To: design team
Subject: Kick-off, white companion robot for the toy chains

Our buyers are supermarket and toy chains. They want an indoor companion robot for children of six and up, on the shelf below 30 euros, and they reopen our price every autumn. The toy must leave our factory at no more than 10 euros. Plan for 100,000 a year. A second colour will follow, and it must come out of the same tools.

It is a small, friendly figure on two feet. On hard floors and table tops it glides at 0.12 m/s or more, turns on the spot and shuffles along step by step. Nothing of its drive should catch the eye of someone standing over it. It shows moods on a lit face, plays tunes, hears a clap, feels a stroke on the head and follows a hand waved before its chest. It also obeys our existing infrared handset, which sends at 38 kHz.

Limits:
- The carton takes 240 mm of height, 160 mm of width and 120 mm of depth.
- It weighs no more than 450 g, so that a child can carry it in one hand.
- It plays for one hour on a charge, and recharges from a 5 V USB-C lead in under three hours.
- EN 71-1 and EN 62115 apply. We test with a push of 110 N on any broad face and a pull of 90 N on anything a child can grip, and we drop it. The battery may be reached only with a tool, and loosened screws must stay with their cover.
- Children will push it along by hand and hold it back while it runs. That must not break it.

We are an injection moulder with an assembly hall. Our moulds open straight, and one moving side core is the most we will pay for in any tool. Assembly is by hand, with electric screwdrivers.

**Design reasoning**

**Feet that move without seeming to**

I start with the walk, because it sets the cost. Real legs need a linkage, and the body must balance over one foot at a time. One driven wheel hidden in each foot gives all three moves: both together glide, opposed they turn it on the spot, and short pulses left and right make a shuffle. That takes two motors and no joints above the ankle. Hip, waist, neck and arms can all be fixed.

The wheels stand 74.6 mm apart and 30 mm ahead of the body's middle. The heels need free supports, 70 mm behind the wheels. In a turn on the spot each heel sweeps sideways at 79 mm from the turning point, against 37 mm for the tyres. If heels and tyres share the weight equally, the tyres need 79/37 = 2.1 times the heel's friction to drive the turn, and 2.3 times with the side force that they must also hold. A plain skid at 0.3 would ask 0.69 of them, too near what a soft tyre gives on laminate. A 10 mm acetal ball, greased where it bears on the dome, should stay at 0.2 and asks 0.46. I take the balls.

At the full 450 g the robot weighs 4.4 N, so torque is no problem. Speed and current decide the gearing. I choose a brushed 130 motor, 20 by 15 by 25 mm, which gives 0.7 mN m at 9,300 rpm. A 26 mm wheel behind 92:1 turns at 101 rpm, or 0.137 m/s. At 65% efficiency the wheel gets 0.7 × 92 × 0.65 = 42 mN m, or 3.2 N at each tyre.

A worm would reach 92:1 with fewer gears. At perhaps 40% efficiency it would ask 1.6 times the motor torque, and the battery has little to spare. So the motor lies lengthwise in the foot, its pinion drives a crown gear, and three spur stages follow: 30:10, 32:10, 32:10 and 30:10. The two middle gears are one and the same moulding. All are acetal, module 0.5. The three between motor and axle turn on 2 mm steel pins, and the axle runs in plain greased bores. Ball bearings or metal gears would buy nothing at these loads, and the price forbids them.

A child who pushes the toy drives this train backwards. A child who holds it can stall the motor, which falls from 13,000 rpm unloaded to 9,300 at 0.7 mN m and so stalls near 2.5 mN m. Without a current limit, that would put 0.15 N m on the wheel. I therefore join axle and wheel by three spring fingers that ride out of detents at 0.08 N m, about twice the rated torque. A clutch further up the train would be smaller, but the teeth after it would take every shove. Here the last tooth never sees more than 0.08 N m / 7.5 mm = 10.7 N.

The axle is headed steel, 3.5 mm at its journal and 2 mm at its inner end. A 110 N push on the head puts about 31 N on each wheel, 8.2 mm outside the middle of the case's bearing. The cover's bearing, 10.4 mm further in, answers with about 25 N. That bends the thin end most: 25 N × 4.4 mm on 0.79 mm³ is 140 MPa, or 280 with the push over one foot. Hardened bolt steel yields above 600. The same push levers up the gear case, whose nearest screw to the sole sits 26 mm behind the wheel, so a stop in the dome stands 0.2 mm over the case's nose. A drop is harsher, and a second stop waits 0.5 mm over the axle's free end.

I don't mirror the drive. The wheel sits on the foot's centre line, so the same case, gears and sole fit left and right. Only the two domes differ, because their posts are set off centre, toward the hip. That saves the moulds for a second set, and the 10 euros need it.

**Skins that open fore and aft**

For the body I compare a front and rear shell with a stack of rings. Rings would hide the seam at neck and waist, but each needs its own fastening, and boards could only be dropped in blind. Two shells split at the middle open the whole inside to the assembler and draw straight from their moulds. They are 2 mm ABS, coloured in the mass and unpainted, so the second colour is a change of granulate. The ear tips and arms are symmetrical fore and aft, and one set of moulds serves both sides.

The waist carries the torso. Its floor stands on four posts of the hip and is trapped under a flange, which two more screws tie to the front shell. At 110 N each post takes 27.5 N on 6.9 mm², or 4 MPa. Each foot dome enters the hip with a hollow post and two screws. The motor's plug passes up through that post's 7.8 mm bore. The screws stand at 11 mm ahead and 10 mm behind, so a foot goes on facing forward only.

Each arm has a flanged root that the shells trap. Its neck is 10 by 7 mm. Pulled at the hand, 20 mm lower, it bends at 90 N × 20 mm / 117 mm³ = 15 MPa. Each ear tip hangs on two 3.6 mm pegs, at 45 N / 10.2 mm² = 4.4 MPa in shear and 45 N × 1.9 mm / 4.6 mm³ = 19 MPa in bending. That is for a pull straight down. A sideways pull, up to 30 mm below the pegs, levers on them and has still to be worked out; they may have to grow.

**A face that must take a thumb**

A display would eat the budget. Five groups of white LEDs behind four eye arcs and a mouth give enough moods. A black panel carries the windows, a milky polycarbonate lens fills them, and a black baffle keeps the groups apart. The panel hangs on four tabs of the front shell. If all four share the push, each takes 27.5 N about 7 mm from its root: 190 N mm on a bare tab of 8.6 by 1.8 mm is 41 MPa, as much as ABS can bear. Two ribs make the tab 6.3 mm deep and bring this down to about 10 MPa, or 20 if only two tabs carry. A push right over one tab means 40, with nothing in hand, so the ribs must become deeper.

The handset already demands a 38 kHz receiver in the chest. With an infrared lamp on either side, fired in turn, the same receiver tells a hand on the left from one on the right. An ultrasonic pair would do it too, at the price of two more transducers. A copper foil under the crown pad feels the stroke. The 36 mm speaker sits behind slots in the back of the head, and the microphone listens through a duct under the mouth.

**One hour on a small cell**

I expect 0.4 A in the motors for 60% of the time, 0.12 A for the lamps' converter and 0.09 A for logic and speech. That is 0.45 A in the mean, so a 500 mAh lithium pouch lasts 1.1 h. Charging at 0.25 A takes two hours, and the tail comes on top. The pouch is stuck down in a bay of its own, and its door is held by two captive M2 screws in brass inserts.

**Building it**

The feet are built first: gears and motor into the case, cover on, wheel and clutch from the other side, drive onto the sole, dome over it. Feet, hip and flange make the legs. The front shell gets its rim and panel from the front, then lies face down in a nest and takes lens, baffle, chest ports, face and chest boards, legs, arms and ear tips. The rear shell takes speaker and main board. No two plugs on the front of the main board are alike, so each lead has one place. The leads have loops, so that the rear shell comes 50 mm off before it is unplugged. Eight screws close the back, the crown pad is taped and snapped on, and the cell goes in last. For service the same eight screws open it, but the crown pad bridges the seam and must come off first. Its tape must then be renewed, and whether its hooks survive is to be tested.

**Against the memo**

- Size: met, at 216 high, 145 wide and 107 mm deep.
- Mass: estimated at 380 g, to be weighed.
- Speed: to be tested. By calculation it is 0.137 m/s at rated torque and nominal voltage; a nearly flat cell gives less.
- Glide, turn and shuffle: to be tested. There are no encoders, so moves are timed and a long glide will drift.
- Hidden drive: the dark tyres may show under the toes from above. To be judged on first samples.
- Face, tunes, clap, stroke, hand and handset: provided for, ranges to be tested.
- One hour of play: to be tested. The 1.1 h rests on estimated currents, and an ageing cell gives less. Once it has lost a tenth the hour is gone, so it needs a larger cell or lower currents.
- Charging: to be timed. Two hours at full current leave one for the tail.
- 110 N push, 90 N pull and drop: to be tested. The sections I worked out hold the push and the pull, except over a single face tab. Sideways pulls on the ears and any pull on a foot are not worked out yet.
- The rest of EN 71-1 and EN 62115: not shown. Loudness, lamp radiation and the heat of blocked motor, cell and charger need sums and tests.
- Battery access: met, tool needed and screws captive.
- Pushing and holding back: the clutch limits the load. Its wear is to be tested.
- Second colour: met, no new tools.
- Moulds: met, never more than one side core.
- 10 euros: not costed. Parts, moulding and assembly must be added up before tools are ordered. The shared drives, acetal gears, plain bores and unpainted ABS serve it. The 47 thread-forming screws work against it. I accept them because the toy can then be opened and repaired on the line.

One more weak spot is the heel socket, whose lip is only 2 mm off the floor. This robot will stop at the edge of a rug.

design.py (build123d, millimetres) builds the pieces and their assembly, and ends with product, the parts list, where each made piece names the folder of its shop programs. Its other words: bodies: what moves as one, the first standing still; joins: how the copies of a body hold; joints: a tree, each at 0 in the pose drawn; holds_by: the pair that keeps a setting, or hand, or load; couples: gears, screws, belts and cables; rolls: how it runs on the floor; cables: drawn only; order: each copy with the way it comes from, and how far; show: about six seconds of the product at work; along: threaded on before the wire is fixed; yearly: how many are made in a year; spec: the ratings, loads, sizes and flows of such a product; lead: screwed in along its way; drives: what moves each axis. Part 1 of 3:

FILE: design.py
"""A companion toy robot that glides and steps on a driven wheel in each foot. It faces -y; its left is +x."""
import functools
import math
from bisect import bisect
from itertools import accumulate

from build123d import *


# ---------------------------------------------------------------- mouldings and screws
WALL = 2.0
DRAFT = 0.7  # degrees, on bosses, ribs and pockets
SHUT = 3.2  # degrees, where the halves of a mould close on each other
LEAN = 1.2  # degrees, of the skins at their parting line
GAP = 0.1  # between mouldings that meet
LEAD_IN = 0.3  # the chamfer at the mouth of a bore
LIP, LIP_H = 1.05, 1.3  # the tongue of a seam: its set-back and height
BIG = dict(d=2.6, long=8, head=4.9, high=2.16, pilot=2.1, clear=2.9, boss=5.4)
SMALL = dict(d=2.2, long=6.5, head=4.2, high=1.83, pilot=1.75, clear=2.5, boss=4.4)
WELL, WELL_WALL, WELL_FLOOR = 5.5, 1.2, 1.6  # the sunk seat of a screw

# ---------------------------------------------------------------- skins
# Rows: height, half width, half depth, fullness (2 is an ellipse). A row without width is a pole.
BODY = [(44, 37.4, 37.6, 3.9), (52, 40.8, 42.2, 3.7), (61, 43.8, 44.9, 3.35), (72, 45.2, 45.8, 3.0), (86, 44, 44.7, 2.75), (100, 41.7, 41.4, 2.55), (107, 40.6, 39.1, 2.4),
        (112, 40.6, 37.6, 2.3), (116, 43, 37.9, 2.15), (123, 49.4, 42, 2.05), (131, 54.2, 47.2, 2.05), (142, 57.4, 51.6, 2.05), (156, 58.4, 53.4, 2.05),
        (170, 56.9, 52.2, 2.05), (183, 52, 47.6, 2.05), (194, 44.2, 40.5, 2.05), (202, 35, 32.3, 2.05), (209, 21.8, 20.2, 2.05), (213, 0, 0, 2.05)]
FOOT = [(7, 35.4, 49.3, 2.1), (15, 34.4, 47.9, 2.1), (22, 31.9, 44.4, 2.1), (29, 27.6, 38.4, 2.1), (35, 21.8, 30.4, 2.1), (40, 13.8, 19.2, 2.1), (43, 0, 0, 2.1)]
HIP = [(22.8, 0, 0, 2), (24.2, 10, 9.6, 2), (27, 17.6, 17.6, 2.3), (31, 24.8, 25, 2.6), (37, 32.4, 31.6, 3), (42, 36, 35.6, 3.4), (49, 38.6, 39.8, 3.9)]
# Rows: height, inner side, outer side, half depth, fullness.
EAR = [(120, 55, 70.9, 7.9, 2), (126, 53.8, 71.5, 8.3, 2), (140, 47.5, 71.5, 9.6, 2), (155, 43, 69.1, 10.6, 2), (170, 38.5, 63.5, 10.8, 2), (182, 33, 56, 10, 2), (191, 27, 47.8, 8.2, 2), (198, 22, 38, 6, 2)]
EAR_TIP = [(101.6, 62, 62, 0, 2), (102.5, 58.4, 65.6, 4, 2), (105, 56.7, 67.3, 6.1, 2), (110, 55.9, 68.9, 7.2, 2), (117, 55.3, 70.4, 7.7, 2), (124, 54.3, 71.3, 8.1, 2), (130, 53.3, 71.8, 8.5, 2)]
ARM = [(67, 48.6, 48.6, 0, 2), (68, 46.1, 53, 5.6, 2), (70.6, 45.5, 56.4, 9.4, 2), (75, 45.4, 59.1, 12.1, 2), (81, 44.9, 60.3, 13, 2), (88, 44, 58.4, 12, 2), (97, 42.5, 53, 9.1, 2),
       (105, 41.2, 47.8, 6, 2), (110, 40.8, 44.4, 3.5, 2), (112, 42, 42, 0, 2)]
ARM_SKEW, ARM_WALL = 0.4, 1.5  # the arm is flat toward the torso

# ---------------------------------------------------------------- shells
WAIST, WAIST_LINE = 47, 50.6
FLOOR_RISE = math.tan(math.radians(0.6))  # the draft of the torso's floor, fore and aft of the seam
EAR_SEAM, EAR_SEAM_R, TIP_GAP = 127, 15, 0.12  # the top of its arch
EAR_BLEND = 1.2
EAR_PEG, EAR_PEG_D = (62.8, 131.5), 3.6
ARM_ROOT, ARM_TILT, ARM_NECK = (43.1, 92), 9, (10, 7)
ARM_PEGS, ARM_PEG_D, ARM_PEG_L = [(52.4, 79), (48.2, 96)], 2.2, 2.8
SHELL_SCREWS = [(s * x, y, z) for x, y, z in ((51.5, -2, 176), (42, -12, 128), (32, -12, 107.5), (35, -12, 60)) for s in (1, -1)]  # where tube and boss meet
GATE_MARK = 83  # the dimple in the chest

# ---------------------------------------------------------------- face
FACE = [(0, 203.2), (16.8, 200.4), (31.5, 192.7), (42.3, 180.6), (47.4, 169), (48.7, 159), (46.8, 150.6), (42.3, 144.3), (35.5, 139.8), (27.5, 138.6), (14.5, 139.9), (0, 140.5)]
RIM_W, RIM_PROUD, RIM_DEEP, RIM_BACK = 2.1, 0.3, 4.0, -18.5
RIM_GROOVE = 0.5  # in the shell, round the rim
FACE_LUGS = [(s * x, y, z, 90 + s * (a - 90)) for x, y, z, a in ((24, -24, 191.5, 56), (37.5, -31, 147, -42)) for s in (1, -1)]  # seat and outward angle
RIM_LUG_T, SHELL_LUG_T, LUG_W, SHELL_LUG_W = 1.0, 1.8, 6, 8.6
LUG_RIB_T, LUG_RIB_H = 1.2, 4.5  # one along each side of a shell's tab
PANEL_GATE = (-48.7, -27.1, 160)
EYE_X, EYE_Z, EYE_R, EYE_STROKE, EYE_SPLIT = 25.5, 168.9, 11.6, 2.8, 4.4
MOUTH_X, MOUTH_CORNER, MOUTH_TOP, MOUTH_BOTTOM = 16, 154.4, 152.8, 147.4
SOUND_HOLE, MIC_Z = 2.4, 144
MIC_D, MIC_H, BOOT_D, BOOT_H, BOOT_SQUEEZE, DUCT_D = 6, 2.9, 8, 4.1, 0.3, 4  # the capsule, its boot, and the duct from the sound hole
LENS_T, CUP_WALL = 1.2, 1.2
MOUTH_CUP = (35.6, 10, 151.5)  # width, height, middle
FACE_BOARD_Y, THIN_BOARD = -30.5, 1.2
FACE_BOARD = [(28, 137.5), (28, 155), (38.5, 155), (38.5, 174), (31, 182.5)]  # its left half
FACE_BOARD_SCREWS, BAFFLE_WEB = [(0, 178), (23.5, 146), (-23.5, 146)], 1.5
FACE_HEADER = (0, 162.5)

# ---------------------------------------------------------------- crown
CROWN = [(8.8, -23.2), (15, -12), (22, -6.8), (30.6, -3), (30.6, 10), (14, 12.5)]  # its left half
CROWN_KEY = [(8.3, -22.4), (14, -11.8), (8.3, -1.2)]
CROWN_H, CROWN_KEY_H, CROWN_BEVEL, CROWN_CORNER, CROWN_EDGE = 2.0, 2.4, 10, 2.5, 0.7
CROWN_NUB, CROWN_SLOT_X = (6, 215.6), 1.8
HOOK_Y, HOOK_T, HOOK_W, HOOK_BARB, HOOK_Z = 5.3, 1.5, 2.0, 0.8, 201.5  # two snap hooks, beside the slots
WING_HOOK_X, WING_HOOK_T, WING_HOOK_W, WING_HOOK_NECK, WING_HOOK_Z = 22, 1.8, 6, 204.8, 193.5  # and one under each wing
WING_HOOK_Y = GAP + WING_HOOK_T
FOIL_D, FOIL_T = 13, 0.3
FOIL_SEAT = Plane((0, -12.1, 212.15), x_dir=(1, 0, 0), z_dir=(0, -math.sin(math.radians(13)), math.cos(math.radians(13))))

# ---------------------------------------------------------------- chest
PORTS = [(-10, 111.1, 7.6, 5.3, -37.5), (0, 113.6, 8.8, 6.3, -38.2), (10, 111.1, 7.6, 5.3, -37.5)]  # x, z, outside, bore, front
PORT_SHOULDER, OPTIC_BACK = -29, 1.3  # the step in a lamp's sleeve, and how far behind it the lamp begins
RECEIVER, RECEIVER_LENS = (5, 6.95, 2.8), 2  # Vishay Minicast: its body, and the radius of its lens
RECEIVER_Y, RECEIVER_LEADS = -33.8, 5.7  # the body's face, and how far below the lens its leads turn to the board
RECEIVER_POCKET = (6.4, 9.2, 111.9)  # width, height, middle
CHEST_SCREWS, CHEST_SEAT = [(19, 110), (-19, 110)], -26.4
CHEST_BOARD, CHEST_BOARD_Y = (46, 19, 108.5), -25  # width, height, middle
CHEST_HEADER = (0, 102.6)
LEAD_PITCH = 2.54

# ---------------------------------------------------------------- back, all of it
SPEAKER_Y, SPEAKER_Z, SPEAKER_D, SPEAKER_H = 47, 158, 36, 5.5
CLAMP_X, CLAMP_T = 23.5, 1.8
GRILLE = [(-12, 15), (-8, 23), (-4, 27), (0, 29), (4, 27), (8, 23), (12, 15)]
BAY_W, BAY_H, BAY_Z, BAY_FLOOR, BAY_WALL, LEDGE = 55, 36, 71.3, 33, 1.6, 1.2
DOOR_T, DOOR_SEAT, DOOR_FLOOR, DOOR_BOSS = 2, 39.6, 1.2, 36
DOOR_SCREWS = [(22.6, 71.3), (-22.6, 66.5)]  # at two heights, so that the door fits one way only
NAIL_NOTCH = (8, 0.55, 76)  # beside the door, for a fingernail and for the vestige of its gate: length, depth, height
CAPTIVE = dict(d=2, pitch=0.4, long=8, head=4, high=1.6, thread=3, waist=1.4, hole=1.65)
INSERT_D, INSERT_L = 3, 4
CELL, CELL_Z = (37, 25, 6), 67.8
PAD_SIZE, TAPE_T = (32, 22, 3), 1  # foam tape, which alone holds the cell; the pouch has room to swell under the door
SPEAKER_PAD_D, PAD_T, PAD_FREE = 14, 2, 3  # foam on the speaker's magnet: as squeezed, and as cut
CLAMP_Y = SPEAKER_Y - SPEAKER_H - PAD_T
PANEL_W, PANEL_H, PANEL_Z, PANEL_Y = 34, 10, 96, 38.2
SWITCH_X, SWITCH_TRAVEL, SWITCH_PITCH, SWITCH_H = -8, 4, 4.7, 8
USB_X, USB_H = 8.5, 10
USB_PINS = [(x, y) for y in (0.85, -0.85) for x in (-1.7, 0, 1.7)]
USB_LEGS = [(-4.3, 0), (4.3, 0)]
MAIN_BOARD, MAIN_BOARD_Y, MAIN_T = (54, 44, 81), 28.5, 1.6  # width, height, middle
MAIN_SCREWS, MAIN_PEGS = [(22.5, 97), (-22.5, 97)], [(24, 62), (-24, 62)]
# Series, ways, x, z. No two are alike, so each lead has one place.
MAIN_HEADERS = {"left motor": ("PH", 2, 15.5, 63), "right motor": ("ZH", 2, -15.5, 63), "speaker": ("XH", 2, -22, 88), "chest": ("PH", 5, 0, 63), "face": ("PH", 8, 0, 88.3), "touch": ("ZH", 3, 0.8, 100)}
CELL_HEADER = (10, 83.8)
JST = {"PH": dict(pitch=2.0, ends=3.9, deep=4.5, aside=0.55, high=6, mated=8, hole=0.75, header="B{}B-PH-K", plug="PHR-{}", amps=2),
       "ZH": dict(pitch=1.5, ends=3.0, deep=3.5, aside=0.45, high=4.5, mated=5.6, hole=0.73, header="B{}B-ZR", plug="ZHR-{}", amps=1),
       "XH": dict(pitch=2.5, ends=4.9, deep=5.75, aside=0.52, high=7, mated=9.8, hole=1.0, header="B{}B-XH-A", plug="XHP-{}", amps=3)}

# ---------------------------------------------------------------- hip and feet
FOOT_X, FOOT_SEAM, FOOT_GROOVE = 37.3, 9.8, (0.9, 0.5)  # the groove under the seam: height and depth
SOLE = [(3, 11.5), (4.7, 1.9), (5.1, 0.9), (5.9, 0.25), (7, 0.06), (FOOT_SEAM - FOOT_GROOVE[0], -0.06)]  # height, and how far inside the dome's rim
FOOT_WALL = 1.8
STOP_ROOT = 35  # the dome's two stops grow from this height, which lies in or above its wall all along them
SOLE_SCREWS, SOLE_MEET = [(-19, -22), (-19, 22), (26, -2)], 16
POST_X, POST_D, POST_BORE, POST_TOP = 24, 10.8, 7.8, 44  # the bore passes a motor's plug
HIP_SCREW_Y, HIP_SEAT, HIP_SEAT_T = (-11, 10), 42, 1.8  # unequal, so that the feet go on facing forward
FLANGE_SCREW, FLANGE_KEY, FLANGE_W, FLANGE_T = 20, 3, 55, 1.8  # the rear screws stand closer by the key
HIP_PAD = 25  # four posts, on which the torso's floor stands
HIP_PAD_Z = WAIST + HIP_PAD * FLOOR_RISE
FLANGE_Z = HIP_PAD_Z + WALL
WAIST_SCREWS, WAIST_LUG = [(12, 56.5), (-12, 56.5)], (9, 2)  # through two lugs of the flange into the front shell
BALL_Y, BALL_D, BALL_LIP, BALL_MOUTH, BALL_POST = 40, 10, 2, 8.9, (6, 3.6)  # the heel's ball: the height and bore of its lip, and the tube that it bears on

# ---------------------------------------------------------------- wheel drive, drawn with X aft, Y up and Z along the axle; but for the tyre
WHEEL_Y, WHEEL_D, WHEEL_W, WHEEL_RIM, TYRE_TIGHT = -30, 26, 11, 21, 0.35
MODULE, SHIFT, BACKLASH, CLOSER = 0.5, 0.4, 0.1, 0.05  # the shafts stand closer, as the gears float apart on their pins
PINION, CROWN_TEETH, CLUSTER, OUTPUT = 10, 30, 32, 30
RATIO = CROWN_TEETH * CLUSTER * CLUSTER * OUTPUT / PINION**4  # 92 to 1
TRAIN = (14.5, 45, -34.5)  # degrees from each shaft to the next
PIN_D, PIN_L, PIN_SEAT, GEAR_BORE = 2, 12, 2.05, 2.15
RUN, TIGHT = 0.15, 0.06  # on the diameter: the play of the axle's bearings, and the grip of a bore on a knurl
CASE_WALL, CASE_TOP, CASE_FLOOR, CASE_DEEP, COVER_T, HUB_D = 1.25, 16.7, 7.4, 1.35, 1.3, 3.9
GEAR_W, CLUSTER_H, OUTPUT_W = 2.4, 5.6, 2.8
OUTPUT_AT, SECOND_AT, FIRST_AT, CROWN_AT, MOTOR_AT = 13.7, 10.8, 7.9, 4.4, 9
CROWN_DISC, CROWN_TOOTH, CROWN_GEAR_H, CROWN_R = 1.3, 1.0, 6.1, (7.3, 8.3)
MOTOR_D, MOTOR_FLATS, MOTOR_CAN, MOTOR_CAP, MOTOR_BOSS, MOTOR_SHAFT = 20.1, 15.1, 20, 5, 6.1, 8
MOTOR_STOP = (12, 1.3, 2.4)  # behind the end cap: width, thickness, height
PINION_AT, PINION_FLOOR = 2.2, 0.9
PINION_L = MOTOR_SHAFT - PINION_AT + PINION_FLOOR
AXLE_D, AXLE_TIP_D, AXLE_NECK_D, COLLAR_D = 3.5, 2.5, 2.8, 4.6
AXLE_ENDS, AXLE_COLLAR, AXLE_STOP_GAP = (-8.5, 19.3), (9.5, 10.4), 0.5
CLUTCH_AT, CLUTCH_W, CLUTCH_DISC, CLUTCH_R = -5.2, 3.6, 1.2, 7.9
FINGERS, FINGER_W, FINGER_T, FINGER_TOP, NOSE_L = 3, 3.7, 1.1, 9, 1.2
DETENTS, DETENT_R, DETENT_DEEP, DETENT_RAMP, DETENT_LEAD, WHEEL_WEB = 12, 8.35, 0.4, 42, 1.4, 1.4
CASE_SCREWS, CASE_DOWELS = [(-11.8, 8.6), (4.8, 25.1), (4.8, 8.9)], [(-23.6, 26.2), (10, 29.2)]
SOCKET_ENDS = (CASE_FLOOR - CASE_WALL, CASE_TOP - 5)  # the closed ends of the dowels' sockets; the front one is a cored post, as high as the case
CASE_LUGS, LUG_OUT, LUG_Z, LUG_T = (-4, 22), -4.5, 10, 1.6


def polar(start, far, angle):
    return start[0] + far * math.cos(math.radians(angle)), start[1] + far * math.sin(math.radians(angle))


AXLE = (WHEEL_Y, WHEEL_D / 2)
SECOND = polar(AXLE, MODULE * (OUTPUT + PINION) / 2 - CLOSER, TRAIN[0])
FIRST = polar(SECOND, MODULE * (CLUSTER + PINION) / 2 - CLOSER, TRAIN[1])
CROWN_PIN = polar(FIRST, MODULE * (CLUSTER + PINION) / 2 - CLOSER, TRAIN[2])
MOTOR_FRONT = CROWN_PIN[0] + 12.6
PINS = [(SECOND, 7.1), (FIRST, 4.7), (CROWN_PIN, 1.1)]  # and where each begins

UP, DOWN, FORE, AFT = (0, 0, 1), (0, 0, -1), (0, -1, 0), (0, 1, 0)
BASE = (Align.CENTER, Align.CENTER, Align.MIN)
TOP = (Align.CENTER, Align.CENTER, Align.MAX)


# ================================================================ lofted skins
def spline(knots, values):
    """The natural cubic spline through the values, as a function of the knots' measure."""
    h = [b - a for a, b in zip(knots, knots[1:])]
    upper, right = [0], [0]
    for i in range(1, len(h)):
        pivot = 2 * (h[i - 1] + h[i]) - h[i - 1] * upper[-1]
        right.append((6 * ((values[i + 1] - values[i]) / h[i] - (values[i] - values[i - 1]) / h[i - 1]) - h[i - 1] * right[-1]) / pivot)
        upper.append(h[i] / pivot)
    bend = [0] * len(knots)
    for i in range(len(h) - 1, 0, -1):
        bend[i] = right[i] - upper[i] * bend[i + 1]

    def at(s):
        i = min(max(bisect(knots, s) - 1, 0), len(h) - 1)
        t = (s - knots[i]) / h[i]
        return (1 - t) * values[i] + t * values[i + 1] - h[i] ** 2 / 6 * t * (1 - t) * ((2 - t) * bend[i] + (1 + t) * bend[i + 1])
    return at


def laid(rows, wall, count):
    """The rows at even steps along their profile, each moved inward by wall and given its steepness."""
    rows = [r if len(r) == 5 else (r[0], -r[1], *r[1:]) for r in rows]
    over = lambda some: [(z, x1, x0, -b, n) for z, x0, x1, b, n in some]  # past a pole the profile runs on, mirrored
    before, after = (over(rows[3:0:-1]) if rows[0][3] == 0 else []), (over(rows[-2:-5:-1]) if rows[-1][3] == 0 else [])
    rows = before + rows + after
    knots = [0, *accumulate(math.hypot(q[0] - p[0], ((q[2] - q[1] - p[2] + p[1]) / 2 + q[3] - p[3]) / 2) for p, q in zip(rows, rows[1:]))]
    curves = [spline(knots, column) for column in zip(*rows)]
    start, end, out = knots[len(before)] + 0.8 * bool(before), knots[-1 - len(after)] - 0.8 * bool(after), []
    for k in range(count):
        s = start + (end - start) * k / (count - 1)
        (z, x0, x1, b, n), (dz, d0, d1, db, _) = [f(s) for f in curves], [(f(s + 0.01) - f(s - 0.01)) / 0.02 for f in curves]
        flare = ((d1 - d0) / 2 + db) / 2
        lift = wall * flare / math.hypot(dz, flare)
        inward = lambda rate: (wall * math.hypot(dz, rate) - rate * lift) / dz
        if (row := (z + lift, x0 + inward(-d0), x1 - inward(d1), b - inward(db), n, min(math.hypot(1, flare / dz), 4)))[2] - row[1] > 0.8 and row[3] > 0.4:
            out.append(row)
    return out


def section(z, x0, x1, depth, n, steep, parted, past, skew):
    """A level outline. Parted: only its front half, which begins at y = past and leans in from there by the draft."""
    mid, half, steps = (x0 + x1) / 2, (x1 - x0) / 2, 16
    lean = min(math.tan(math.radians(LEAN)) * steep * depth, 0.3 * half) * parted

    def point(t):
        c, s = math.cos(t), math.sin(t)
        c, s = (v / (abs(c) ** n + abs(s) ** n) ** (1 / n) for v in (c, s))
        return Vector(mid + (half - lean * s) * (c + skew * (c * c - 1)), past - (depth + past) * s, z)
    if not parted:
        return Wire([Edge.make_spline([point(2 * math.pi * k / 24 - math.pi / 2) for k in range(24)], periodic=True, parameters=list(range(25)))])
    points, pace = [point(math.pi * k / steps) for k in range(steps + 1)], math.pi / steps
    ways = [Vector(-lean, -depth - past, 0) * pace, Vector(-lean, depth + past, 0) * pace]
    return Wire([Edge.make_spline(points, ways, parameters=list(range(steps + 1)), scale=False), Edge.make_line(points[-1], points[0])])


def body(rows, wall=0.0, count=20, parted=False, past=0.0, skew=0.0):
    """The smooth solid through the rows, wall inside their skin."""
    return Solid.make_loft([section(*row, parted, past, skew) for row in laid(rows, wall, count)])


def turned(shape):
    """The same shape facing aft."""
    return shape.rotate(Axis.Z, 180)


def block(x0, x1, y0, y1, z0, z1):
    return Solid.make_box(x1 - x0, y1 - y0, z1 - z0, Plane((x0, y0, z0)))


def boss(tip, way, d, long, draft=DRAFT):
    """A round post that grows from its tip toward its root."""
    return Solid.make_cone(d / 2, d / 2 + long * math.tan(math.radians(draft)), long, Plane(tip, z_dir=way))


def bore(mouth, way, d, deep):
    return Solid.make_cylinder(d / 2, deep, Plane(mouth, z_dir=way))


def pilot(mouth, way, d, deep):
    """A cored hole; it narrows toward its floor."""
    return boss(mouth, way, d + 0.05, deep, -0.6)


def lead_in(mouth, way, d, size=LEAD_IN):
    """The chamfer at the mouth of a bore."""
    return boss(mouth, way, d + 2 * size, size + 0.1, -45)


def pad(plane, w, h, r, long, draft=DRAFT):
    """A rounded block that narrows away from its plane."""
    with BuildPart() as part:
        with BuildSketch(plane):
            RectangleRounded(w, h, r) if r else Rectangle(w, h)
        extrude(amount=long, taper=draft)
    return part.solid()


def facing(x, y, z, way=FORE):
    return Plane((x, y, z), x_dir=(1, 0, 0), z_dir=way)


def both_sides(half):
    return half + [(-x, v) for x, v in half[::-1] if x]


@functools.cache
def head(wall=0.0, parted=True, past=0.0):
    """Head and torso without the ears: the front half, or the whole."""
    return body(BODY, wall, 50, parted, past)


def below_ear(gap=0.0, start=12):
    """All that lies under the arched seam of the left ear, from y = start forward."""
    return boss((EAR_PEG[0], start, EAR_SEAM - EAR_SEAM_R), FORE, 2 * (EAR_SEAM_R - gap - start * math.tan(math.radians(SHUT))), start + 30, SHUT)


@functools.cache
def hull(wall=0.0, past=0.0, open_ears=False):
    """The front half of head, torso and upper ears, wall inside the skin."""
    ear = body(EAR, wall, 14, True, past)
    ear = ear if open_ears else ear - below_ear()
    floor = Plane((0, 0, WAIST + wall), x_dir=(1, 0, 0), z_dir=(0, FLOOR_RISE, 1))
    return head(wall, True, past).split(floor).fuse(ear, ear.mirror(Plane.YZ))


def tongue(half, long):
    """The parting face of a half body, drawn out along y."""
    return [Solid.extrude(face, (0, long, 0)) for face in half.faces().filter_by(Plane.XZ, tolerance=1e-3)]


def face_prism(grow):
    """The outline of the face panel, grown, and drawn fore and aft; it narrows toward the inside."""
    line = Edge.make_spline([(x, 0, z) for x, z in both_sides(FACE)], periodic=True)
    spots = [(line.position_at(k / 48), line.tangent_at(k / 48)) for k in range(48)]
    ring = lambda y: Wire([Edge.make_spline([p + Vector(-t.Z, 0, t.X) * (grow - (y + 32) * math.tan(math.radians(1))) + Vector(0, y, 0) for p, t in spots], periodic=True, parameters=list(range(49)))])
    return Solid.make_loft([ring(-60), ring(-8)], ruled=True)


def face_lug(lug, y0, y1, reach, wide=LUG_W, start=None):
    """A tab from a face screw outward, between two depths behind its seat."""
    x, y, z, angle = lug
    with BuildPart() as tab:
        with BuildSketch(facing(x, y + y1, z).rotated((0, -angle, 0))):
            with Locations((start or 0, 0)):
                Rectangle(reach - (start or 0), wide, align=(Align.MIN, Align.CENTER))
            if start is None:
                Circle(wide / 2)
        extrude(amount=y1 - y0)
    return tab.solid()


def lug_ribs(lug):
    """Two ribs along the sides of a shell's tab, from its screw out to the wall."""
    x, y, z, angle = lug
    long, reach = 20, 22
    root = facing(x, y + RIM_LUG_T + SHELL_LUG_T + LUG_RIB_H - long, z).rotated((0, -angle, 0))
    middles = [root.from_local_coords((reach / 2, s * (SHELL_LUG_W - LUG_RIB_T - 0.3) / 2, 0)) for s in (1, -1)]
    return inside_wall([pad(Plane(at, x_dir=root.x_dir, z_dir=AFT), reach, LUG_RIB_T + 0.4, 0, long, 0.55) for at in middles])


# ================================================================ shells
def arm_frame(side=1):
    """Z points forward, X out of the torso at the arm's root."""
    tilt = math.radians(ARM_TILT)
    return Plane((side * ARM_ROOT[0], 0, ARM_ROOT[1]), x_dir=(side * math.cos(tilt), 0, math.sin(tilt)), z_dir=FORE)


def shell_notches():
    """The openings on the parting line that both shells share: for the hip's bosses and the arms' roots."""
    wide = 2 * FLANGE_SCREW + BIG["boss"] + 0.4
    return [pad(facing(0, 3, WAIST + 1), wide + 2.6, 7, 0, wide / 2 + 3, SHUT),
            *(pad(arm_frame(s).offset(-3), 8, ARM_NECK[0] + 0.85, 0, ARM_NECK[1] / 2 + 3 + GAP, SHUT) for s in (1, -1))]


@functools.cache
def half_shell(rebated):
    """What both shells begin with, facing forward: the skin with its tongue or rebate, the ear pegs and the line round the waist."""
    with BuildPart() as shell:
        add(hull())
        fillet([edge for edge in shell.edges() if edge.center().Y < -5 and edge.center().Z > EAR_SEAM + 10 and abs(edge.center().X) > 40], EAR_BLEND)  # where the ears grow from the head
        if rebated:
            add(tongue(hull(LIP - 0.13), -LIP_H - 0.2), mode=Mode.SUBTRACT)
        else:
            add(tongue(hull(LIP), LIP_H))
        add(hull(WALL, LIP_H + 0.5, True), mode=Mode.SUBTRACT)
        add(block(-60, 60, -60, 1, WAIST_LINE - 0.35, WAIST_LINE + 0.35) - head(0.55, True, 1.5), mode=Mode.SUBTRACT)
        add(shell_notches(), mode=Mode.SUBTRACT)
        add([boss((s * EAR_PEG[0], -3.6, EAR_PEG[1]), FORE, EAR_PEG_D, 3.8) for s in (1, -1)])
    return shell.part


def inside_wall(features):
    """Bosses and ribs end in the middle of the wall."""
    return [solid for feature in features for solid in (feature & head(1.3, False)).solids()]


def touch_wire_notch():
    return pad(facing(0, 3, 212), 3.2, 8, 0, 12, SHUT)


def crown_notches():
    """In the seam under the crown pad, for its four hooks."""
    return [pad(facing(0, 0, 212.5, AFT), 2 * CROWN_SLOT_X + HOOK_W + 1, 6, 0, HOOK_Y + GAP, SHUT),
            *(pad(facing(s * WING_HOOK_X, 0, 208, AFT), WING_HOOK_W + 0.5, 9, 0, WING_HOOK_Y + HOOK_BARB + 2 * GAP, SHUT) for s in (1, -1))]


def wing_catch(side):
    """The shelf that a wing's hook snaps under, and the rib that hangs it from the scalp."""
    long, x = 36, side * WING_HOOK_X
    return (pad(facing(x, WING_HOOK_Y + GAP + long, WING_HOOK_Z + 0.65), WING_HOOK_W + 1.6, 2, 0, long, 0.55)
            + pad(facing(x, WING_HOOK_Y + HOOK_BARB + 0.3 + long, WING_HOOK_Z + 8.4), 1.9, 16.2, 0, long, 0.55))


def make_front_shell():
    waist_seats = [(x, -FLANGE_W / 2, z) for x, z in WAIST_SCREWS]
    with BuildPart() as shell:
        add(half_shell(False))
        add([*crown_notches(), touch_wire_notch()], mode=Mode.SUBTRACT)
        # bosses for the shell screws, the chest board and the hip's flange, and legs behind the face
        add([boss(at, FORE, BIG["boss"], 20) & hull(1.3) for at in SHELL_SCREWS[:2]])
        add(inside_wall([*(boss(at, FORE, BIG["boss"], 35) for at in SHELL_SCREWS[2:] + waist_seats), *(boss((x, CHEST_SEAT, z), FORE, BIG["boss"], 15) for x, z in CHEST_SCREWS)]))
        add(inside_wall([face_lug(lug, -12, RIM_LUG_T + SHELL_LUG_T, 9.4, SHELL_LUG_W + 4, start=5) for lug in FACE_LUGS]))
        # the face window and the groove round it, with four ribbed tabs for rim and panel
        add(face_prism(RIM_W + GAP), mode=Mode.SUBTRACT)
        add(face_prism(RIM_W + GAP + RIM_GROOVE) - head(RIM_GROOVE), mode=Mode.SUBTRACT)
        add([face_lug(lug, RIM_LUG_T, RIM_LUG_T + SHELL_LUG_T, 8.3, SHELL_LUG_W) for lug in FACE_LUGS])
        add([rib - face_lug(lug, -20, RIM_LUG_T + SHELL_LUG_T / 2, 8.8, SHELL_LUG_W + 2) for lug in FACE_LUGS for rib in lug_ribs(lug)])
        add([bore((x, y, z), AFT, BIG["clear"], 5) for x, y, z, _ in FACE_LUGS], mode=Mode.SUBTRACT)
        # chest ports and pilot holes
        add([bore((x, -30, z), FORE, d + 2 * GAP, 15) for x, z, d, _, _ in PORTS], mode=Mode.SUBTRACT)
        add([pilot(at, FORE, BIG["pilot"], deep) for at, deep in zip(SHELL_SCREWS + waist_seats, (7.2, 7.2, 9.5, 9.5, 10, 10, 21.5, 21.5, 13.5, 13.5))], mode=Mode.SUBTRACT)
        add([pilot((x, CHEST_SEAT, z), FORE, BIG["pilot"], 6.1) for x, z in CHEST_SCREWS], mode=Mode.SUBTRACT)
        with Locations((0, -48.6, GATE_MARK)):
            Sphere(3.9, mode=Mode.SUBTRACT)
    return shell.part


def bay(grow=0.0, floor=BAY_FLOOR):
    """The outline of the battery door, grown, from behind down to a floor."""
    return pad(facing(0, 48, BAY_Z), BAY_W + 2 * grow, BAY_H + 2 * grow, 4 + grow, 48 - floor)


def recess(grow=0.0):
    """The sunk panel round switch and charging socket."""
    return pad(facing(0, 46, PANEL_Z), PANEL_W + 2 * grow, PANEL_H + 2 * grow, 3.5 + grow, 46 - PANEL_Y + grow, 3)


def make_rear_shell():
    bay_back = BAY_FLOOR - BAY_WALL
    with BuildPart() as shell:
        add(turned(half_shell(True)))
        add(crown_notches(), mode=Mode.SUBTRACT)
        # screw tubes, cell bay, switch panel, speaker seat, bosses for board and clamp, and catches for the crown pad
        add([boss(at, AFT, WELL + 2 * WELL_WALL, 30) - (block(-80, 80, 2, 60, 150, 200) - turned(hull(1.3))) for at in SHELL_SCREWS[:2]])
        add(inside_wall([
            *(boss(at, AFT, WELL + 2 * WELL_WALL, 60) for at in SHELL_SCREWS[2:]), bay(LEDGE, bay_back), recess(1.5),
            boss((0, SPEAKER_Y - 2.5, SPEAKER_Z), AFT, SPEAKER_D + 2.7, 10) - bore((0, SPEAKER_Y, SPEAKER_Z), FORE, SPEAKER_D + 0.3, 5) - bore((0, 40, SPEAKER_Z), AFT, SPEAKER_D - 3.6, 20),
            *(boss((s * CLAMP_X, CLAMP_Y, SPEAKER_Z), AFT, SMALL["boss"], 12) for s in (1, -1)),
            *(boss((x, MAIN_BOARD_Y, z), AFT, SMALL["boss"], 14) for x, z in MAIN_SCREWS),
            *(pad(facing(s * CROWN_SLOT_X, HOOK_Y + GAP + 30, HOOK_Z + 6.5), 1.8, 13.4, 0, 30, 0.55) for s in (1, -1)), wing_catch(1), wing_catch(-1)]))
        add([boss((x, MAIN_BOARD_Y, z), AFT, 3.6, 4.5) + boss((x, MAIN_BOARD_Y - 2, z), AFT, 1.9, 2.5) for x, z in MAIN_PEGS])
        add([bay(-LEDGE), recess()], mode=Mode.SUBTRACT)
        # the rebate, on whose ledge the door lies all round; bosses for the inserts; a fence between the cell and its lead
        add(bay() + pad(facing(NAIL_NOTCH[1] - BAY_W / 2, 48, NAIL_NOTCH[2]), 4 * NAIL_NOTCH[1], NAIL_NOTCH[0], 0.5, 14) - turned(head(DOOR_T)), mode=Mode.SUBTRACT)
        add([pad(facing(x + math.copysign(1, x), BAY_FLOOR - 0.5, z, AFT), 8, 6.2, 3, DOOR_BOSS - BAY_FLOOR + 0.5) for x, z in DOOR_SCREWS])
        add(pad(facing(-10, BAY_FLOOR - 0.5, CELL_Z + CELL[1] / 2 + 1.2, AFT), 12, 1.2, 0.5, 5))
        # wells and holes of the screws
        add([boss((x, y + WELL_FLOOR, z), AFT, WELL, 60) + bore((x, y - 1, z), AFT, BIG["clear"], 4) for x, y, z in SHELL_SCREWS], mode=Mode.SUBTRACT)
        add([*(bore((x, DOOR_BOSS, z), FORE, INSERT_D, DOOR_BOSS - bay_back) for x, z in DOOR_SCREWS),
             *(pilot((s * CLAMP_X, CLAMP_Y, SPEAKER_Z), AFT, SMALL["pilot"], 7.2) for s in (1, -1)),
             *(pilot((x, MAIN_BOARD_Y, z), AFT, SMALL["pilot"], 7.5) for x, z in MAIN_SCREWS)], mode=Mode.SUBTRACT)
        # speaker grille
        with BuildSketch(facing(0, 58, SPEAKER_Z)):
            for z, long in GRILLE:
                with Locations((0, z)):
                    SlotOverall(long, 1.6)
        extrude(amount=10, mode=Mode.SUBTRACT)
        # openings for the switch's lever and the USB-C socket
        with BuildSketch(facing(0, PANEL_Y + 1, PANEL_Z)):
            with Locations((SWITCH_X, 0)):
                RectangleRounded(SWITCH_TRAVEL + 5.4, 4.2, 0.4)
            with Locations((USB_X, 0)):
                SlotOverall(10, 4.2)
        extrude(amount=4, mode=Mode.SUBTRACT)
        # the cell's header comes through the floor of the bay, with a little clearance on each side
        with BuildSketch(facing(CELL_HEADER[0], BAY_FLOOR + 0.5, CELL_HEADER[1] + JST["PH"]["aside"])):
            RectangleRounded(8.8, 5.4, 0.5)
        extrude(amount=BAY_FLOOR + 1.5 - bay_back, mode=Mode.SUBTRACT)
    return shell.part


def make_battery_door():
    with BuildPart() as door:
        add(turned(head() & pad(facing(0, -48, BAY_Z, AFT), BAY_W - 0.4, BAY_H - 0.4, 3.8, 14)))
        add(turned(head(DOOR_T)), mode=Mode.SUBTRACT)
        # Two screw wells. The hole in each floor is narrower than the thread, which keeps the screw; the tube under it takes the thread when it is undone.
        for x, z in DOOR_SCREWS:
            add([boss((x, DOOR_SEAT, z), AFT, 6.4, 6) & turned(head(0.8)), boss((x, DOOR_BOSS, z), AFT, 4.6, DOOR_SEAT - DOOR_BOSS)])
            add([boss((x, DOOR_SEAT + DOOR_FLOOR, z), AFT, CAPTIVE["head"] + 0.4, 6), bore((x, DOOR_SEAT, z), AFT, CAPTIVE["hole"], DOOR_FLOOR),
                 boss((x, DOOR_SEAT, z), FORE, CAPTIVE["d"] + 0.4, DOOR_SEAT - DOOR_BOSS)], mode=Mode.SUBTRACT)
    return door.part


def make_cell_pad():
    with BuildPart() as foam:
        with BuildSketch():
            RectangleRounded(*PAD_SIZE)
        extrude(amount=TAPE_T)
    return foam.part


def make_speaker_clamp():
    with BuildPart() as clamp:
        with BuildSketch():
            SlotCenterToCenter(2 * CLAMP_X, 8)
            Circle(10)
            with Locations((CLAMP_X, 0), (-CLAMP_X, 0)):
                Circle(SMALL["clear"] / 2, mode=Mode.SUBTRACT)
        extrude(amount=CLAMP_T)
        collar = (0, 0, -PAD_T - 0.8)  # round the magnet
        add(boss(collar, UP, 18.6, PAD_T + 0.8, 2) - boss(collar, UP, 16.5, PAD_T + 0.8, -2))
    return clamp.part


def make_speaker_pad():
    with BuildPart() as foam:
        Cylinder(SPEAKER_PAD_D / 2, PAD_FREE, align=BASE)
    return foam.part


# ================================================================ ears, arms, crown
def ear_arch():
    """The same for both shells, a little smaller: the shoulder of the ear tip."""
    return below_ear(TIP_GAP, 0) + below_ear(TIP_GAP, 0).mirror(Plane.XZ)


def make_ear_tip():
    with BuildPart() as tip:
        add(body(EAR_TIP, count=22))
        add(block(50, 76, -12, 12, 120, 140) - ear_arch(), mode=Mode.SUBTRACT)
        with BuildSketch(Plane.XY.offset(EAR_SEAM - 3)):  # the neck that enters the ear
            with Locations((EAR_PEG[0], 0)):
                Ellipse(6.3, 5.7)
        with BuildSketch(Plane.XY.offset(EAR_PEG[1] + 4)):
            with Locations((EAR_PEG[0], 0)):
                Ellipse(6.15, 5.55)
        loft()
        with BuildSketch(Plane.XY.offset(104.6)):
            with Locations((62, 0)):
                Ellipse(2.9, 3.4)
        with BuildSketch(Plane.XY.offset(EAR_PEG[1] + 5)):
            with Locations((EAR_PEG[0], 0)):
                Ellipse(5.1, 4.45)
        loft(mode=Mode.SUBTRACT)
        add(bore((EAR_PEG[0], -10, EAR_PEG[1]), AFT, EAR_PEG_D + 0.25, 20), mode=Mode.SUBTRACT)
    return tip.part


@functools.cache
def arm_body(wall=0.0, past=0.0):
    return body(ARM, wall, 26, True, past, ARM_SKEW)


def arm_half(boss_d):
    """The front half of the left arm, with its root and two posts."""
    with BuildPart() as half:
        add(arm_body())
        add(pad(arm_frame().shift_origin(arm_frame().from_local_coords((-0.75, 0, 0))), 4.1, ARM_NECK[0], 0, ARM_NECK[1] / 2))
        add(pad(arm_frame().shift_origin(arm_frame().from_local_coords((-3.45, 0, 0))), 2.2, ARM_NECK[0] + 5, 0, ARM_NECK[1] / 2 + 2))
        add(arm_body(ARM_WALL, 0.3), mode=Mode.SUBTRACT)
        add([boss((x, 0, z), FORE, boss_d, 15) & arm_body(0.8, 0.5) for x, z in ARM_PEGS])
    return half.part


def make_arm_socket_half():
    with BuildPart() as half:
        add(arm_half(ARM_PEG_D + 1.9))
        add([pilot((x, 0, z), FORE, ARM_PEG_D, deep) for (x, z), deep in zip(ARM_PEGS, (10, 6.5))], mode=Mode.SUBTRACT)
    return half.part


def make_arm_peg_half():
    with BuildPart() as half:
        add(arm_half(ARM_PEG_D + 0.4).mirror(Plane.XZ))
        add([bore((x, 0, z), FORE, ARM_PEG_D - 0.2, ARM_PEG_L) for x, z in ARM_PEGS])  # they locate the halves while the solvent cement sets
        chamfer(half.edges().group_by(Axis.Y)[0], 0.25)
    return half.part


@functools.cache
def scalp(wall):
    """The top of the head, both halves in one."""
    return body(BODY[-6:], wall, 16)


def crown_slots():
    return [pad(Plane((s * CROWN_SLOT_X, HOOK_Y + 0.7, 217), x_dir=(1, 0, 0), z_dir=DOWN), HOOK_W + 0.4, 1.4, 0, 6, 0.55) for s in (1, -1)]


def crown_hook(back, thick, wide, catch, root=213.5):
    """A snap hook whose barb points aft: the y of its stem's back, its section, and the height of what it catches under."""
    tip = catch - 2.4
    with BuildPart() as hook:
        with BuildSketch(Plane.YZ):
            Polygon((back - thick, root), (back - thick + 0.01 * (root - tip), tip), (back - 0.2, tip), (back + HOOK_BARB, catch - 0.4), (back + HOOK_BARB, catch - 0.05),
                    (back, catch - 0.05), (back, root), align=None)
        extrude(amount=wide, both=True)
        add(pad(Plane((0, back, root), x_dir=(1, 0, 0), z_dir=DOWN), wide + 0.1, 6, 0, root - tip, 0.55), mode=Mode.INTERSECT)
    return hook.solid()


def wing_hook(side):
    """Its root is as deep as its barb, down to where the mould's slide passes under the wing."""
    root, deep = 213.5, WING_HOOK_T + HOOK_BARB + 0.15
    neck = pad(Plane((0, GAP + deep / 2, root), x_dir=(1, 0, 0), z_dir=DOWN), WING_HOOK_W + 0.1, deep, 0, root - WING_HOOK_NECK, 0.55)
    stem = crown_hook(WING_HOOK_Y, WING_HOOK_T, WING_HOOK_W, WING_HOOK_Z, root) & block(-5, 5, -5, 5, 180, WING_HOOK_NECK)
    return (neck + stem).moved(Pos(side * WING_HOOK_X, 0, 0)) & scalp(-CROWN_H / 2)


def make_crown_pad():
    def plate(outline, level, corner):
        with BuildPart() as part:
            with BuildSketch(Plane.XY.offset(level)) as plan:
                Polygon(*both_sides(outline), align=None)
                fillet(plan.vertices(), corner)
            extrude(amount=217 - level, taper=CROWN_BEVEL if level > 205 else 1.5)
        return part.part
    with BuildPart() as crown:
        add(plate(CROWN, 202, CROWN_CORNER) & scalp(-CROWN_H - GAP))
        add(plate(CROWN_KEY, 206.5, CROWN_CORNER - 1) & scalp(-CROWN_KEY_H - GAP))
        add(pad(Plane((0, CROWN_NUB[0], 213)), 8.4, 4.6, 1.6, CROWN_NUB[1] - 213, CROWN_BEVEL))
        lowest = lambda shape: min(v.Z for v in shape.vertices())
        fillet([edge for side in crown.faces() if lowest(side) < 203 for edge in side.edges() if lowest(edge) > 203], CROWN_EDGE)
        add(scalp(-GAP), mode=Mode.SUBTRACT)
        # the foil's seat and four hooks
        add(boss(FOIL_SEAT.origin, -FOIL_SEAT.z_dir, FOIL_D + 0.6, 1.5, 18), mode=Mode.SUBTRACT)
        add([wing_hook(1), wing_hook(-1)])
        add(crown_slots(), mode=Mode.SUBTRACT)
        add([crown_hook(HOOK_Y, HOOK_T, HOOK_W, HOOK_Z).moved(Pos(s * CROWN_SLOT_X, 0, 0)) for s in (1, -1)])
    return crown.part


def make_touch_foil():
    with BuildPart() as foil:
        Cylinder(FOIL_D / 2, FOIL_T, align=BASE)
    return foil.part


# ================================================================ face
def gate_pocket(grow=0.0, draft=DRAFT):
    """In the rim, behind its front: room for the vestige of the panel's gate."""
    x, y, z = PANEL_GATE
    return pad(facing(x + 0.3, y + 9, z), 1.9 + 2 * grow, 4 + 2 * grow, 0, 13, draft) & head(0.75 - grow / 2)


def make_face_rim():
    with BuildPart() as rim:
        add(head(-RIM_PROUD) & face_prism(RIM_W))
        add([head(RIM_DEEP).cut(*(face_lug(lug, -8, RIM_LUG_T, 12) for lug in FACE_LUGS)), block(-60, 60, RIM_BACK, 0, 130, 210)], mode=Mode.SUBTRACT)
        add([face_prism(0), gate_pocket()], mode=Mode.SUBTRACT)
        # four tabs, each clamped between panel and shell
        add([face_lug(lug, RIM_LUG_T, 15, 12, SHELL_LUG_W + 0.6, start=1) for lug in FACE_LUGS], mode=Mode.SUBTRACT)
        add([face_lug(lug, 0, RIM_LUG_T, 6.2) for lug in FACE_LUGS])
        add([bore((x, y - 1, z), AFT, BIG["clear"], 4) for x, y, z, _ in FACE_LUGS], mode=Mode.SUBTRACT)
    return rim.part


def lit_shapes(grow):
    """Four eye arcs and the mouth, drawn fore and aft; the arcs narrow toward the front."""
    lean = 14 * math.tan(math.radians(1))
    with BuildPart() as shapes:
        for x in (EYE_X, -EYE_X):
            add(boss((x, -58, EYE_Z), AFT, 2 * (EYE_R + grow - lean), 28, 1))
            add([boss((x, -30, EYE_Z), FORE, 2 * (EYE_R - EYE_STROKE - grow - lean), 28, 1), pad(facing(x, -58, EYE_Z, AFT), 3 * EYE_R, EYE_SPLIT + 2 * (lean - grow), 0, 28, 1)], mode=Mode.SUBTRACT)
        with BuildSketch(facing(0, -30, 0)):
            with BuildLine():
                x, z, r = MOUTH_X + grow, MOUTH_CORNER, 0.45 + grow
                ThreePointArc((-x + r, z + r), (0, MOUTH_TOP + grow), (x - r, z + r))
                ThreePointArc((x - r, z + r), (x, z + r / 2), (x - r / 4, z - r))
                ThreePointArc((x - r / 4, z - r), (0, MOUTH_BOTTOM - grow), (-x + r / 4, z - r))
                ThreePointArc((-x + r / 4, z - r), (-x, z + r / 2), (-x + r, z + r))
            make_face()
        extrude(amount=28)
    return shapes.part


def duct_end():
    """Where the duct presses into the microphone's boot."""
    return 0, FACE_BOARD_Y - BOOT_H + BOOT_SQUEEZE, MIC_Z


def make_face_panel():
    seats = [(x, y, z) for x, y, z, _ in FACE_LUGS] + [(x, FACE_BOARD_Y - BAFFLE_WEB, z) for x, z in FACE_BOARD_SCREWS]
    with BuildPart() as panel:
        add(head() & face_prism(-GAP))
        add(head(WALL), mode=Mode.SUBTRACT)
        add(lit_shapes(0.05), mode=Mode.SUBTRACT)
        # the sound hole, and behind it a duct to the microphone
        add(boss(duct_end(), FORE, DUCT_D, 20, 0.6) & head(1.2))
        add(boss(duct_end(), FORE, SOUND_HOLE - 0.4, 20, 0.6), mode=Mode.SUBTRACT)
        # bosses for the shell's tabs and for the baffle
        add([boss(at, FORE, BIG["boss"] - 0.4, 25) & head(1.2) for at in seats])
        add([pilot(at, FORE, BIG["pilot"], deep) for at, deep in zip(seats, (8, 8, 6, 6, 15.5, 13, 13))], mode=Mode.SUBTRACT)
    return panel.part


def lens_outline(grow=0.0):
    with BuildPart() as prism:
        with BuildSketch(facing(0, -28, 0)):
            with Locations((EYE_X, EYE_Z), (-EYE_X, EYE_Z)):
                Circle(EYE_R + 1.6 + grow)
            with Locations((0, MOUTH_BOTTOM - 1 - grow)):
                RectangleRounded(2 * MOUTH_X + 5 + 2 * grow, 20.6 + 2 * grow, 2, align=(Align.CENTER, Align.MIN))
        extrude(amount=30)
    return prism.part


def make_face_lens():
    with BuildPart() as lens:
        add(head(WALL + GAP) & lens_outline())  # the sheet behind the panel
        add(head(-0.05) & lit_shapes(-0.05))
        add(head(WALL + GAP + LENS_T), mode=Mode.SUBTRACT)
    return lens.part


def boot_notch():
    return boss((0, FACE_BOARD_Y, MIC_Z), FORE, BOOT_D + 0.9, BOOT_H + 0.3, -SHUT)


def make_light_baffle():
    at_board, wide, high, middle = facing(0, FACE_BOARD_Y, 0), *MOUTH_CUP
    with BuildPart() as baffle:
        with BuildSketch(at_board):  # the web from cup to cup, with the screw holes
            with Locations(FACE_BOARD_SCREWS[0]):
                Rectangle(2 * EYE_X - 10, 6)
            for x, z in FACE_BOARD_SCREWS[1:]:
                with Locations((x - math.copysign(2, x), z + 5)):
                    RectangleRounded(11, 16.5, 2)
            with Locations(*FACE_BOARD_SCREWS):
                Circle(BIG["clear"] / 2, mode=Mode.SUBTRACT)
        extrude(amount=BAFFLE_WEB)
        for s in (1, -1):
            cup = facing(s * EYE_X, FACE_BOARD_Y, EYE_Z)
            add(boss(cup.offset(20).origin, AFT, 2 * (EYE_R + CUP_WALL), 20, 1.2))
            add(boss(cup.origin, FORE, 2 * EYE_R - 0.7, 21, 1.2), mode=Mode.SUBTRACT)
            add(pad(cup, 2 * EYE_R + 1, 1.6, 0, 20))  # parts the upper arc's light from the lower one's
        add(pad(facing(0, FACE_BOARD_Y, middle), wide + 0.4, high + 0.4, 2.6, 22))
        add(pad(facing(0, FACE_BOARD_Y - 23, middle, AFT), wide - 2 * CUP_WALL + 0.2, high - 2 * CUP_WALL + 0.2, 1.4, 24), mode=Mode.SUBTRACT)
        add(boot_notch(), mode=Mode.SUBTRACT)
        add(head(WALL + 2 * GAP + LENS_T), mode=Mode.INTERSECT)
    return baffle.part


def make_microphone_boot():
    """It grips the capsule and seals on the end of the duct, so that the microphone hears only the outside."""
    grip, hole = MIC_D / 2 - 0.1, SOUND_HOLE / 2 - 0.2
    with BuildPart() as boot:
        with BuildSketch(Plane.XZ):
            Polygon((grip + LEAD_IN, 0), (BOOT_D / 2, 0), (BOOT_D / 2 - 0.05, BOOT_H - 0.4), (BOOT_D / 2 - 0.45, BOOT_H), (hole, BOOT_H), (hole, MIC_H), (grip, MIC_H), (grip, LEAD_IN), align=None)
        revolve(axis=Axis.Z)
    return boot.part


def receiver_pocket(grow=0.0):
    wide, high, middle = RECEIVER_POCKET
    return pad(facing(0, CHEST_BOARD_Y, middle), wide + 0.2 + 2 * grow, high + 0.2 + 2 * grow, 0.4 + grow, CHEST_BOARD_Y - RECEIVER_Y + GAP + grow)

def make_chest_ports():
    with BuildPart() as ports:
        with BuildSketch(facing(0, CHEST_BOARD_Y, 0)):  # the plate that the board's screws clamp
            Polygon(*both_sides([(13.5, 105.9), (22, 107), (22, 113), (13.5, 116), (3.5, 119)]), align=None)
            with Locations(*CHEST_SCREWS):
                Circle(BIG["clear"] / 2, mode=Mode.SUBTRACT)
        extrude(amount=CHEST_BOARD_Y - CHEST_SEAT)
        add([boss((x, front, z), AFT, outside - 0.1, CHEST_SEAT - front) for x, z, outside, _, front in PORTS])
        # a stepped seat for each lamp, and a pocket that holds the receiver close behind its port
        for x, z, outside, inside, _ in PORTS[::2]:
            add(boss((x, PORT_SHOULDER - 1.5, z), AFT, outside + 0.8, CHEST_SEAT - PORT_SHOULDER + 1.5))
            add([boss((x, PORT_SHOULDER, z), FORE, inside - 0.1, 12), boss((x, PORT_SHOULDER, z), AFT, inside + 0.75, 5)], mode=Mode.SUBTRACT)
        add(receiver_pocket(1.2))
        add([receiver_pocket(), boss((0, RECEIVER_Y, PORTS[1][1]), FORE, PORTS[1][3] - 0.1, 6)], mode=Mode.SUBTRACT)
    return ports.part


# ================================================================ hip and feet
@functools.cache
def dome_body(wall=0.0):
    return body(FOOT, wall, 18)


def foot_outline(z, inset):
    """The outline of the foot at its seam, drawn at another height and further in."""
    _, a, b, n = FOOT[0]
    return section(z, inset - a + 0.15, a - 0.15 - inset, b - 0.2 - inset, n, 1, False, 0, 0)


def foot_loft(rows):
    return Solid.make_loft([foot_outline(*row) for row in rows], ruled=True)


def foot_dome(side):
    post_x, rim = side * (POST_X - FOOT_X), FOOT_SEAM + GAP
    seats = [(post_x, y, HIP_SEAT) for y in HIP_SCREW_Y]
    with BuildPart() as dome:
        add(dome_body().split(Plane.XY.offset(rim)))
        add(dome_body(FOOT_WALL), mode=Mode.SUBTRACT)
        add(foot_loft([(rim - 1, LIP - 0.15), (rim + LIP_H + 0.1, LIP + 0.05)]), mode=Mode.SUBTRACT)
        # bosses for sole and hip
        add([f & dome_body(1.2) for f in (*(boss((x, y, SOLE_MEET), UP, BIG["boss"], 20) for x, y in SOLE_SCREWS), *(boss((x, y, 34.4), UP, BIG["boss"] - 0.4, 8) for x, y, _ in seats))])
        # a tube whose hollow, greased end bears on the heel's ball
        seat = (0, BALL_Y, BALL_D - 0.7)
        add((boss(seat, UP, BALL_POST[0], 22) - pilot(seat, UP, BALL_POST[1], 22)) & dome_body(1.2))
        with Locations((0, BALL_Y, BALL_D / 2)):
            Sphere(BALL_D / 2 + 0.05, mode=Mode.SUBTRACT)
        # a T-shaped stop over the axle's free end, which meets it only when the robot is dropped or stood on
        x, clear = AXLE_ENDS[0] + 1.3, WHEEL_D / 2 + AXLE_TIP_D / 2 + AXLE_STOP_GAP
        add([pad(Plane((x - back, WHEEL_Y, STOP_ROOT), x_dir=(1, 0, 0), z_dir=DOWN), long, wide, 0, STOP_ROOT - clear, 0.55) & dome_body(1.2) for back, long, wide in ((0, 1.6, 7), (2.5, 5, 1.5))])
        # a stop over the nose of the gear case, which takes a hand's load on the wheel
        stop = pad(Plane((CASE_FLOOR + 0.3, WHEEL_Y - 1, STOP_ROOT), x_dir=(1, 0, 0), z_dir=DOWN), 1.7, 6, 0, 14, 0.55) & dome_body(1.2)
        add(stop - Plane.YZ.location * sunk(gear_room(CASE_WALL + 0.2), 0))
        # the hollow post and the two seats that enter the hip
        add([f - dome_body(0.8) for f in (boss((post_x, 0, POST_TOP), DOWN, POST_D, 9), *(boss(at, DOWN, BIG["boss"], 5) for at in seats))])
        add(boss((post_x, 0, 33), UP, POST_BORE, 12), mode=Mode.SUBTRACT)
        add([*(pilot(at, DOWN, BIG["pilot"], 6.7) for at in seats), *(pilot((x, y, SOLE_MEET), UP, BIG["pilot"], deep) for (x, y), deep in zip(SOLE_SCREWS, (14, 14, 11.5)))], mode=Mode.SUBTRACT)
    return dome.part


def make_left_foot_dome():
    return foot_dome(1)


def make_right_foot_dome():
    return foot_dome(-1)


def make_sole():
    floor, rim, r, mouth = SOLE[0][0] + FOOT_WALL, FOOT_SEAM - GAP, BALL_D / 2, BALL_MOUTH / 2
    with BuildPart() as sole:
        add(foot_loft(SOLE))
        add(foot_loft([(rim - 1.5, FOOT_GROOVE[1] - 0.05), (rim, FOOT_GROOVE[1])]))
        add(foot_loft([(rim - 0.5, LIP + 0.1), (rim + LIP_H + GAP, LIP + 0.2)]))
        add(foot_loft([(floor, 11.5), (6.4, 2.9), (7, 2.25), (rim + 2, 2.15)]), mode=Mode.SUBTRACT)
        # screw tubes and seats of the gear case
        add([boss((x, y, SOLE_MEET), DOWN, WELL + 2 * WELL_WALL, SOLE_MEET - floor + 0.2) for x, y in SOLE_SCREWS])
        add([boss((LUG_OUT, y, LUG_Z), DOWN, SMALL["boss"] + 0.4, LUG_Z - floor + 0.5) for y in CASE_LUGS])
        add([boss((x, y, SOLE_MEET - WELL_FLOOR), DOWN, WELL, 15) + bore((x, y, SOLE_MEET + 1), DOWN, BIG["clear"], 4) for x, y in SOLE_SCREWS], mode=Mode.SUBTRACT)
        add([pilot((LUG_OUT, y, LUG_Z), DOWN, SMALL["pilot"], 5.7) for y in CASE_LUGS], mode=Mode.SUBTRACT)
        # the socket of the heel's ball, whose lip keeps it in
        for outline, mode in (([(mouth + 1.1, BALL_LIP), (r + 1.5, BALL_LIP + 1.4), (r + 1.5, r + 1.3), (0, r + 1.3)], Mode.ADD),
                              ([(mouth, BALL_LIP), (mouth, BALL_LIP + 0.4), (r + 0.1, BALL_LIP + 1.8), (r + 0.15, r + 2), (0, r + 2)], Mode.SUBTRACT)):
            with BuildSketch(facing(0, BALL_Y, 0)):
                Polygon((0, BALL_LIP), *outline, align=None)
            revolve(axis=Axis((0, BALL_Y, 0), UP), mode=mode)
        # windows for the wheel and the nose of the gear case
        with BuildSketch():
            with Locations((0, WHEEL_Y - 0.4)):
                RectangleRounded(WHEEL_W + 1.6, 23.8, 1)
            with Locations((CASE_TOP / 2 + 2.5, WHEEL_Y + 2.4)):
                RectangleRounded(CASE_TOP - 1.4, 20, 1)
        extrude(amount=8, mode=Mode.SUBTRACT)
    return sole.part


def domes(wall):
    return [dome_body(wall).moved(Pos(s * FOOT_X, 0, 0)) for s in (1, -1)]


@functools.cache
def hip_body(wall=0.0):
    """The bowl, scooped out where it sits on the domes."""
    return body(HIP, wall, 16).cut(*domes(-wall - 0.15))


def hip_seats():
    return [(s * POST_X, y, HIP_SEAT) for s in (1, -1) for y in HIP_SCREW_Y]


def flange_screws():
    return [(s * x, y) for s in (1, -1) for x, y in ((FLANGE_SCREW - FLANGE_KEY, FLANGE_SCREW), (FLANGE_SCREW, -FLANGE_SCREW))]


def make_hip():
    pads, below = [(s * HIP_PAD, t * HIP_PAD) for s in (1, -1) for t in (1, -1)], block(-40, 40, -40, 40, 20, 44) - hip_body(1)
    with BuildPart() as hip:
        add(hip_body().split(Plane.XY.offset(WAIST - GAP), Keep.BOTTOM))
        add(hip_body(FOOT_WALL), mode=Mode.SUBTRACT)
        # chamfered posts that the torso's floor stands on, its own thickness under the flange
        add([boss((x, y, HIP_PAD_Z), DOWN, 3.6, 0.5, 45) + (boss((x, y, HIP_PAD_Z - 0.5), DOWN, 4.6, 14) - below) for x, y in pads])
        add([pilot((x, y, HIP_PAD_Z), DOWN, 2, 6.5) for x, y in pads], mode=Mode.SUBTRACT)
        # bosses for the flange, sockets for the domes' seats, holes for their posts
        add([boss((x, y, FLANGE_Z), DOWN, BIG["boss"], 20) - below for x, y in flange_screws()])
        add([boss((x, y, z + HIP_SEAT_T), DOWN, BIG["boss"] + 3, 8).cut(*domes(-1)) for x, y, z in hip_seats()])
        add([boss(at, DOWN, BIG["boss"] + 0.3, 8) + bore((*at[:2], at[2] - 1), UP, BIG["clear"], 4) for at in hip_seats()], mode=Mode.SUBTRACT)
        add([boss((s * POST_X, 0, 46), DOWN, POST_D + 0.2, 12) for s in (1, -1)], mode=Mode.SUBTRACT)
        add([pilot((x, y, FLANGE_Z), DOWN, BIG["pilot"], 12) for x, y in flange_screws()], mode=Mode.SUBTRACT)
    return hip.part
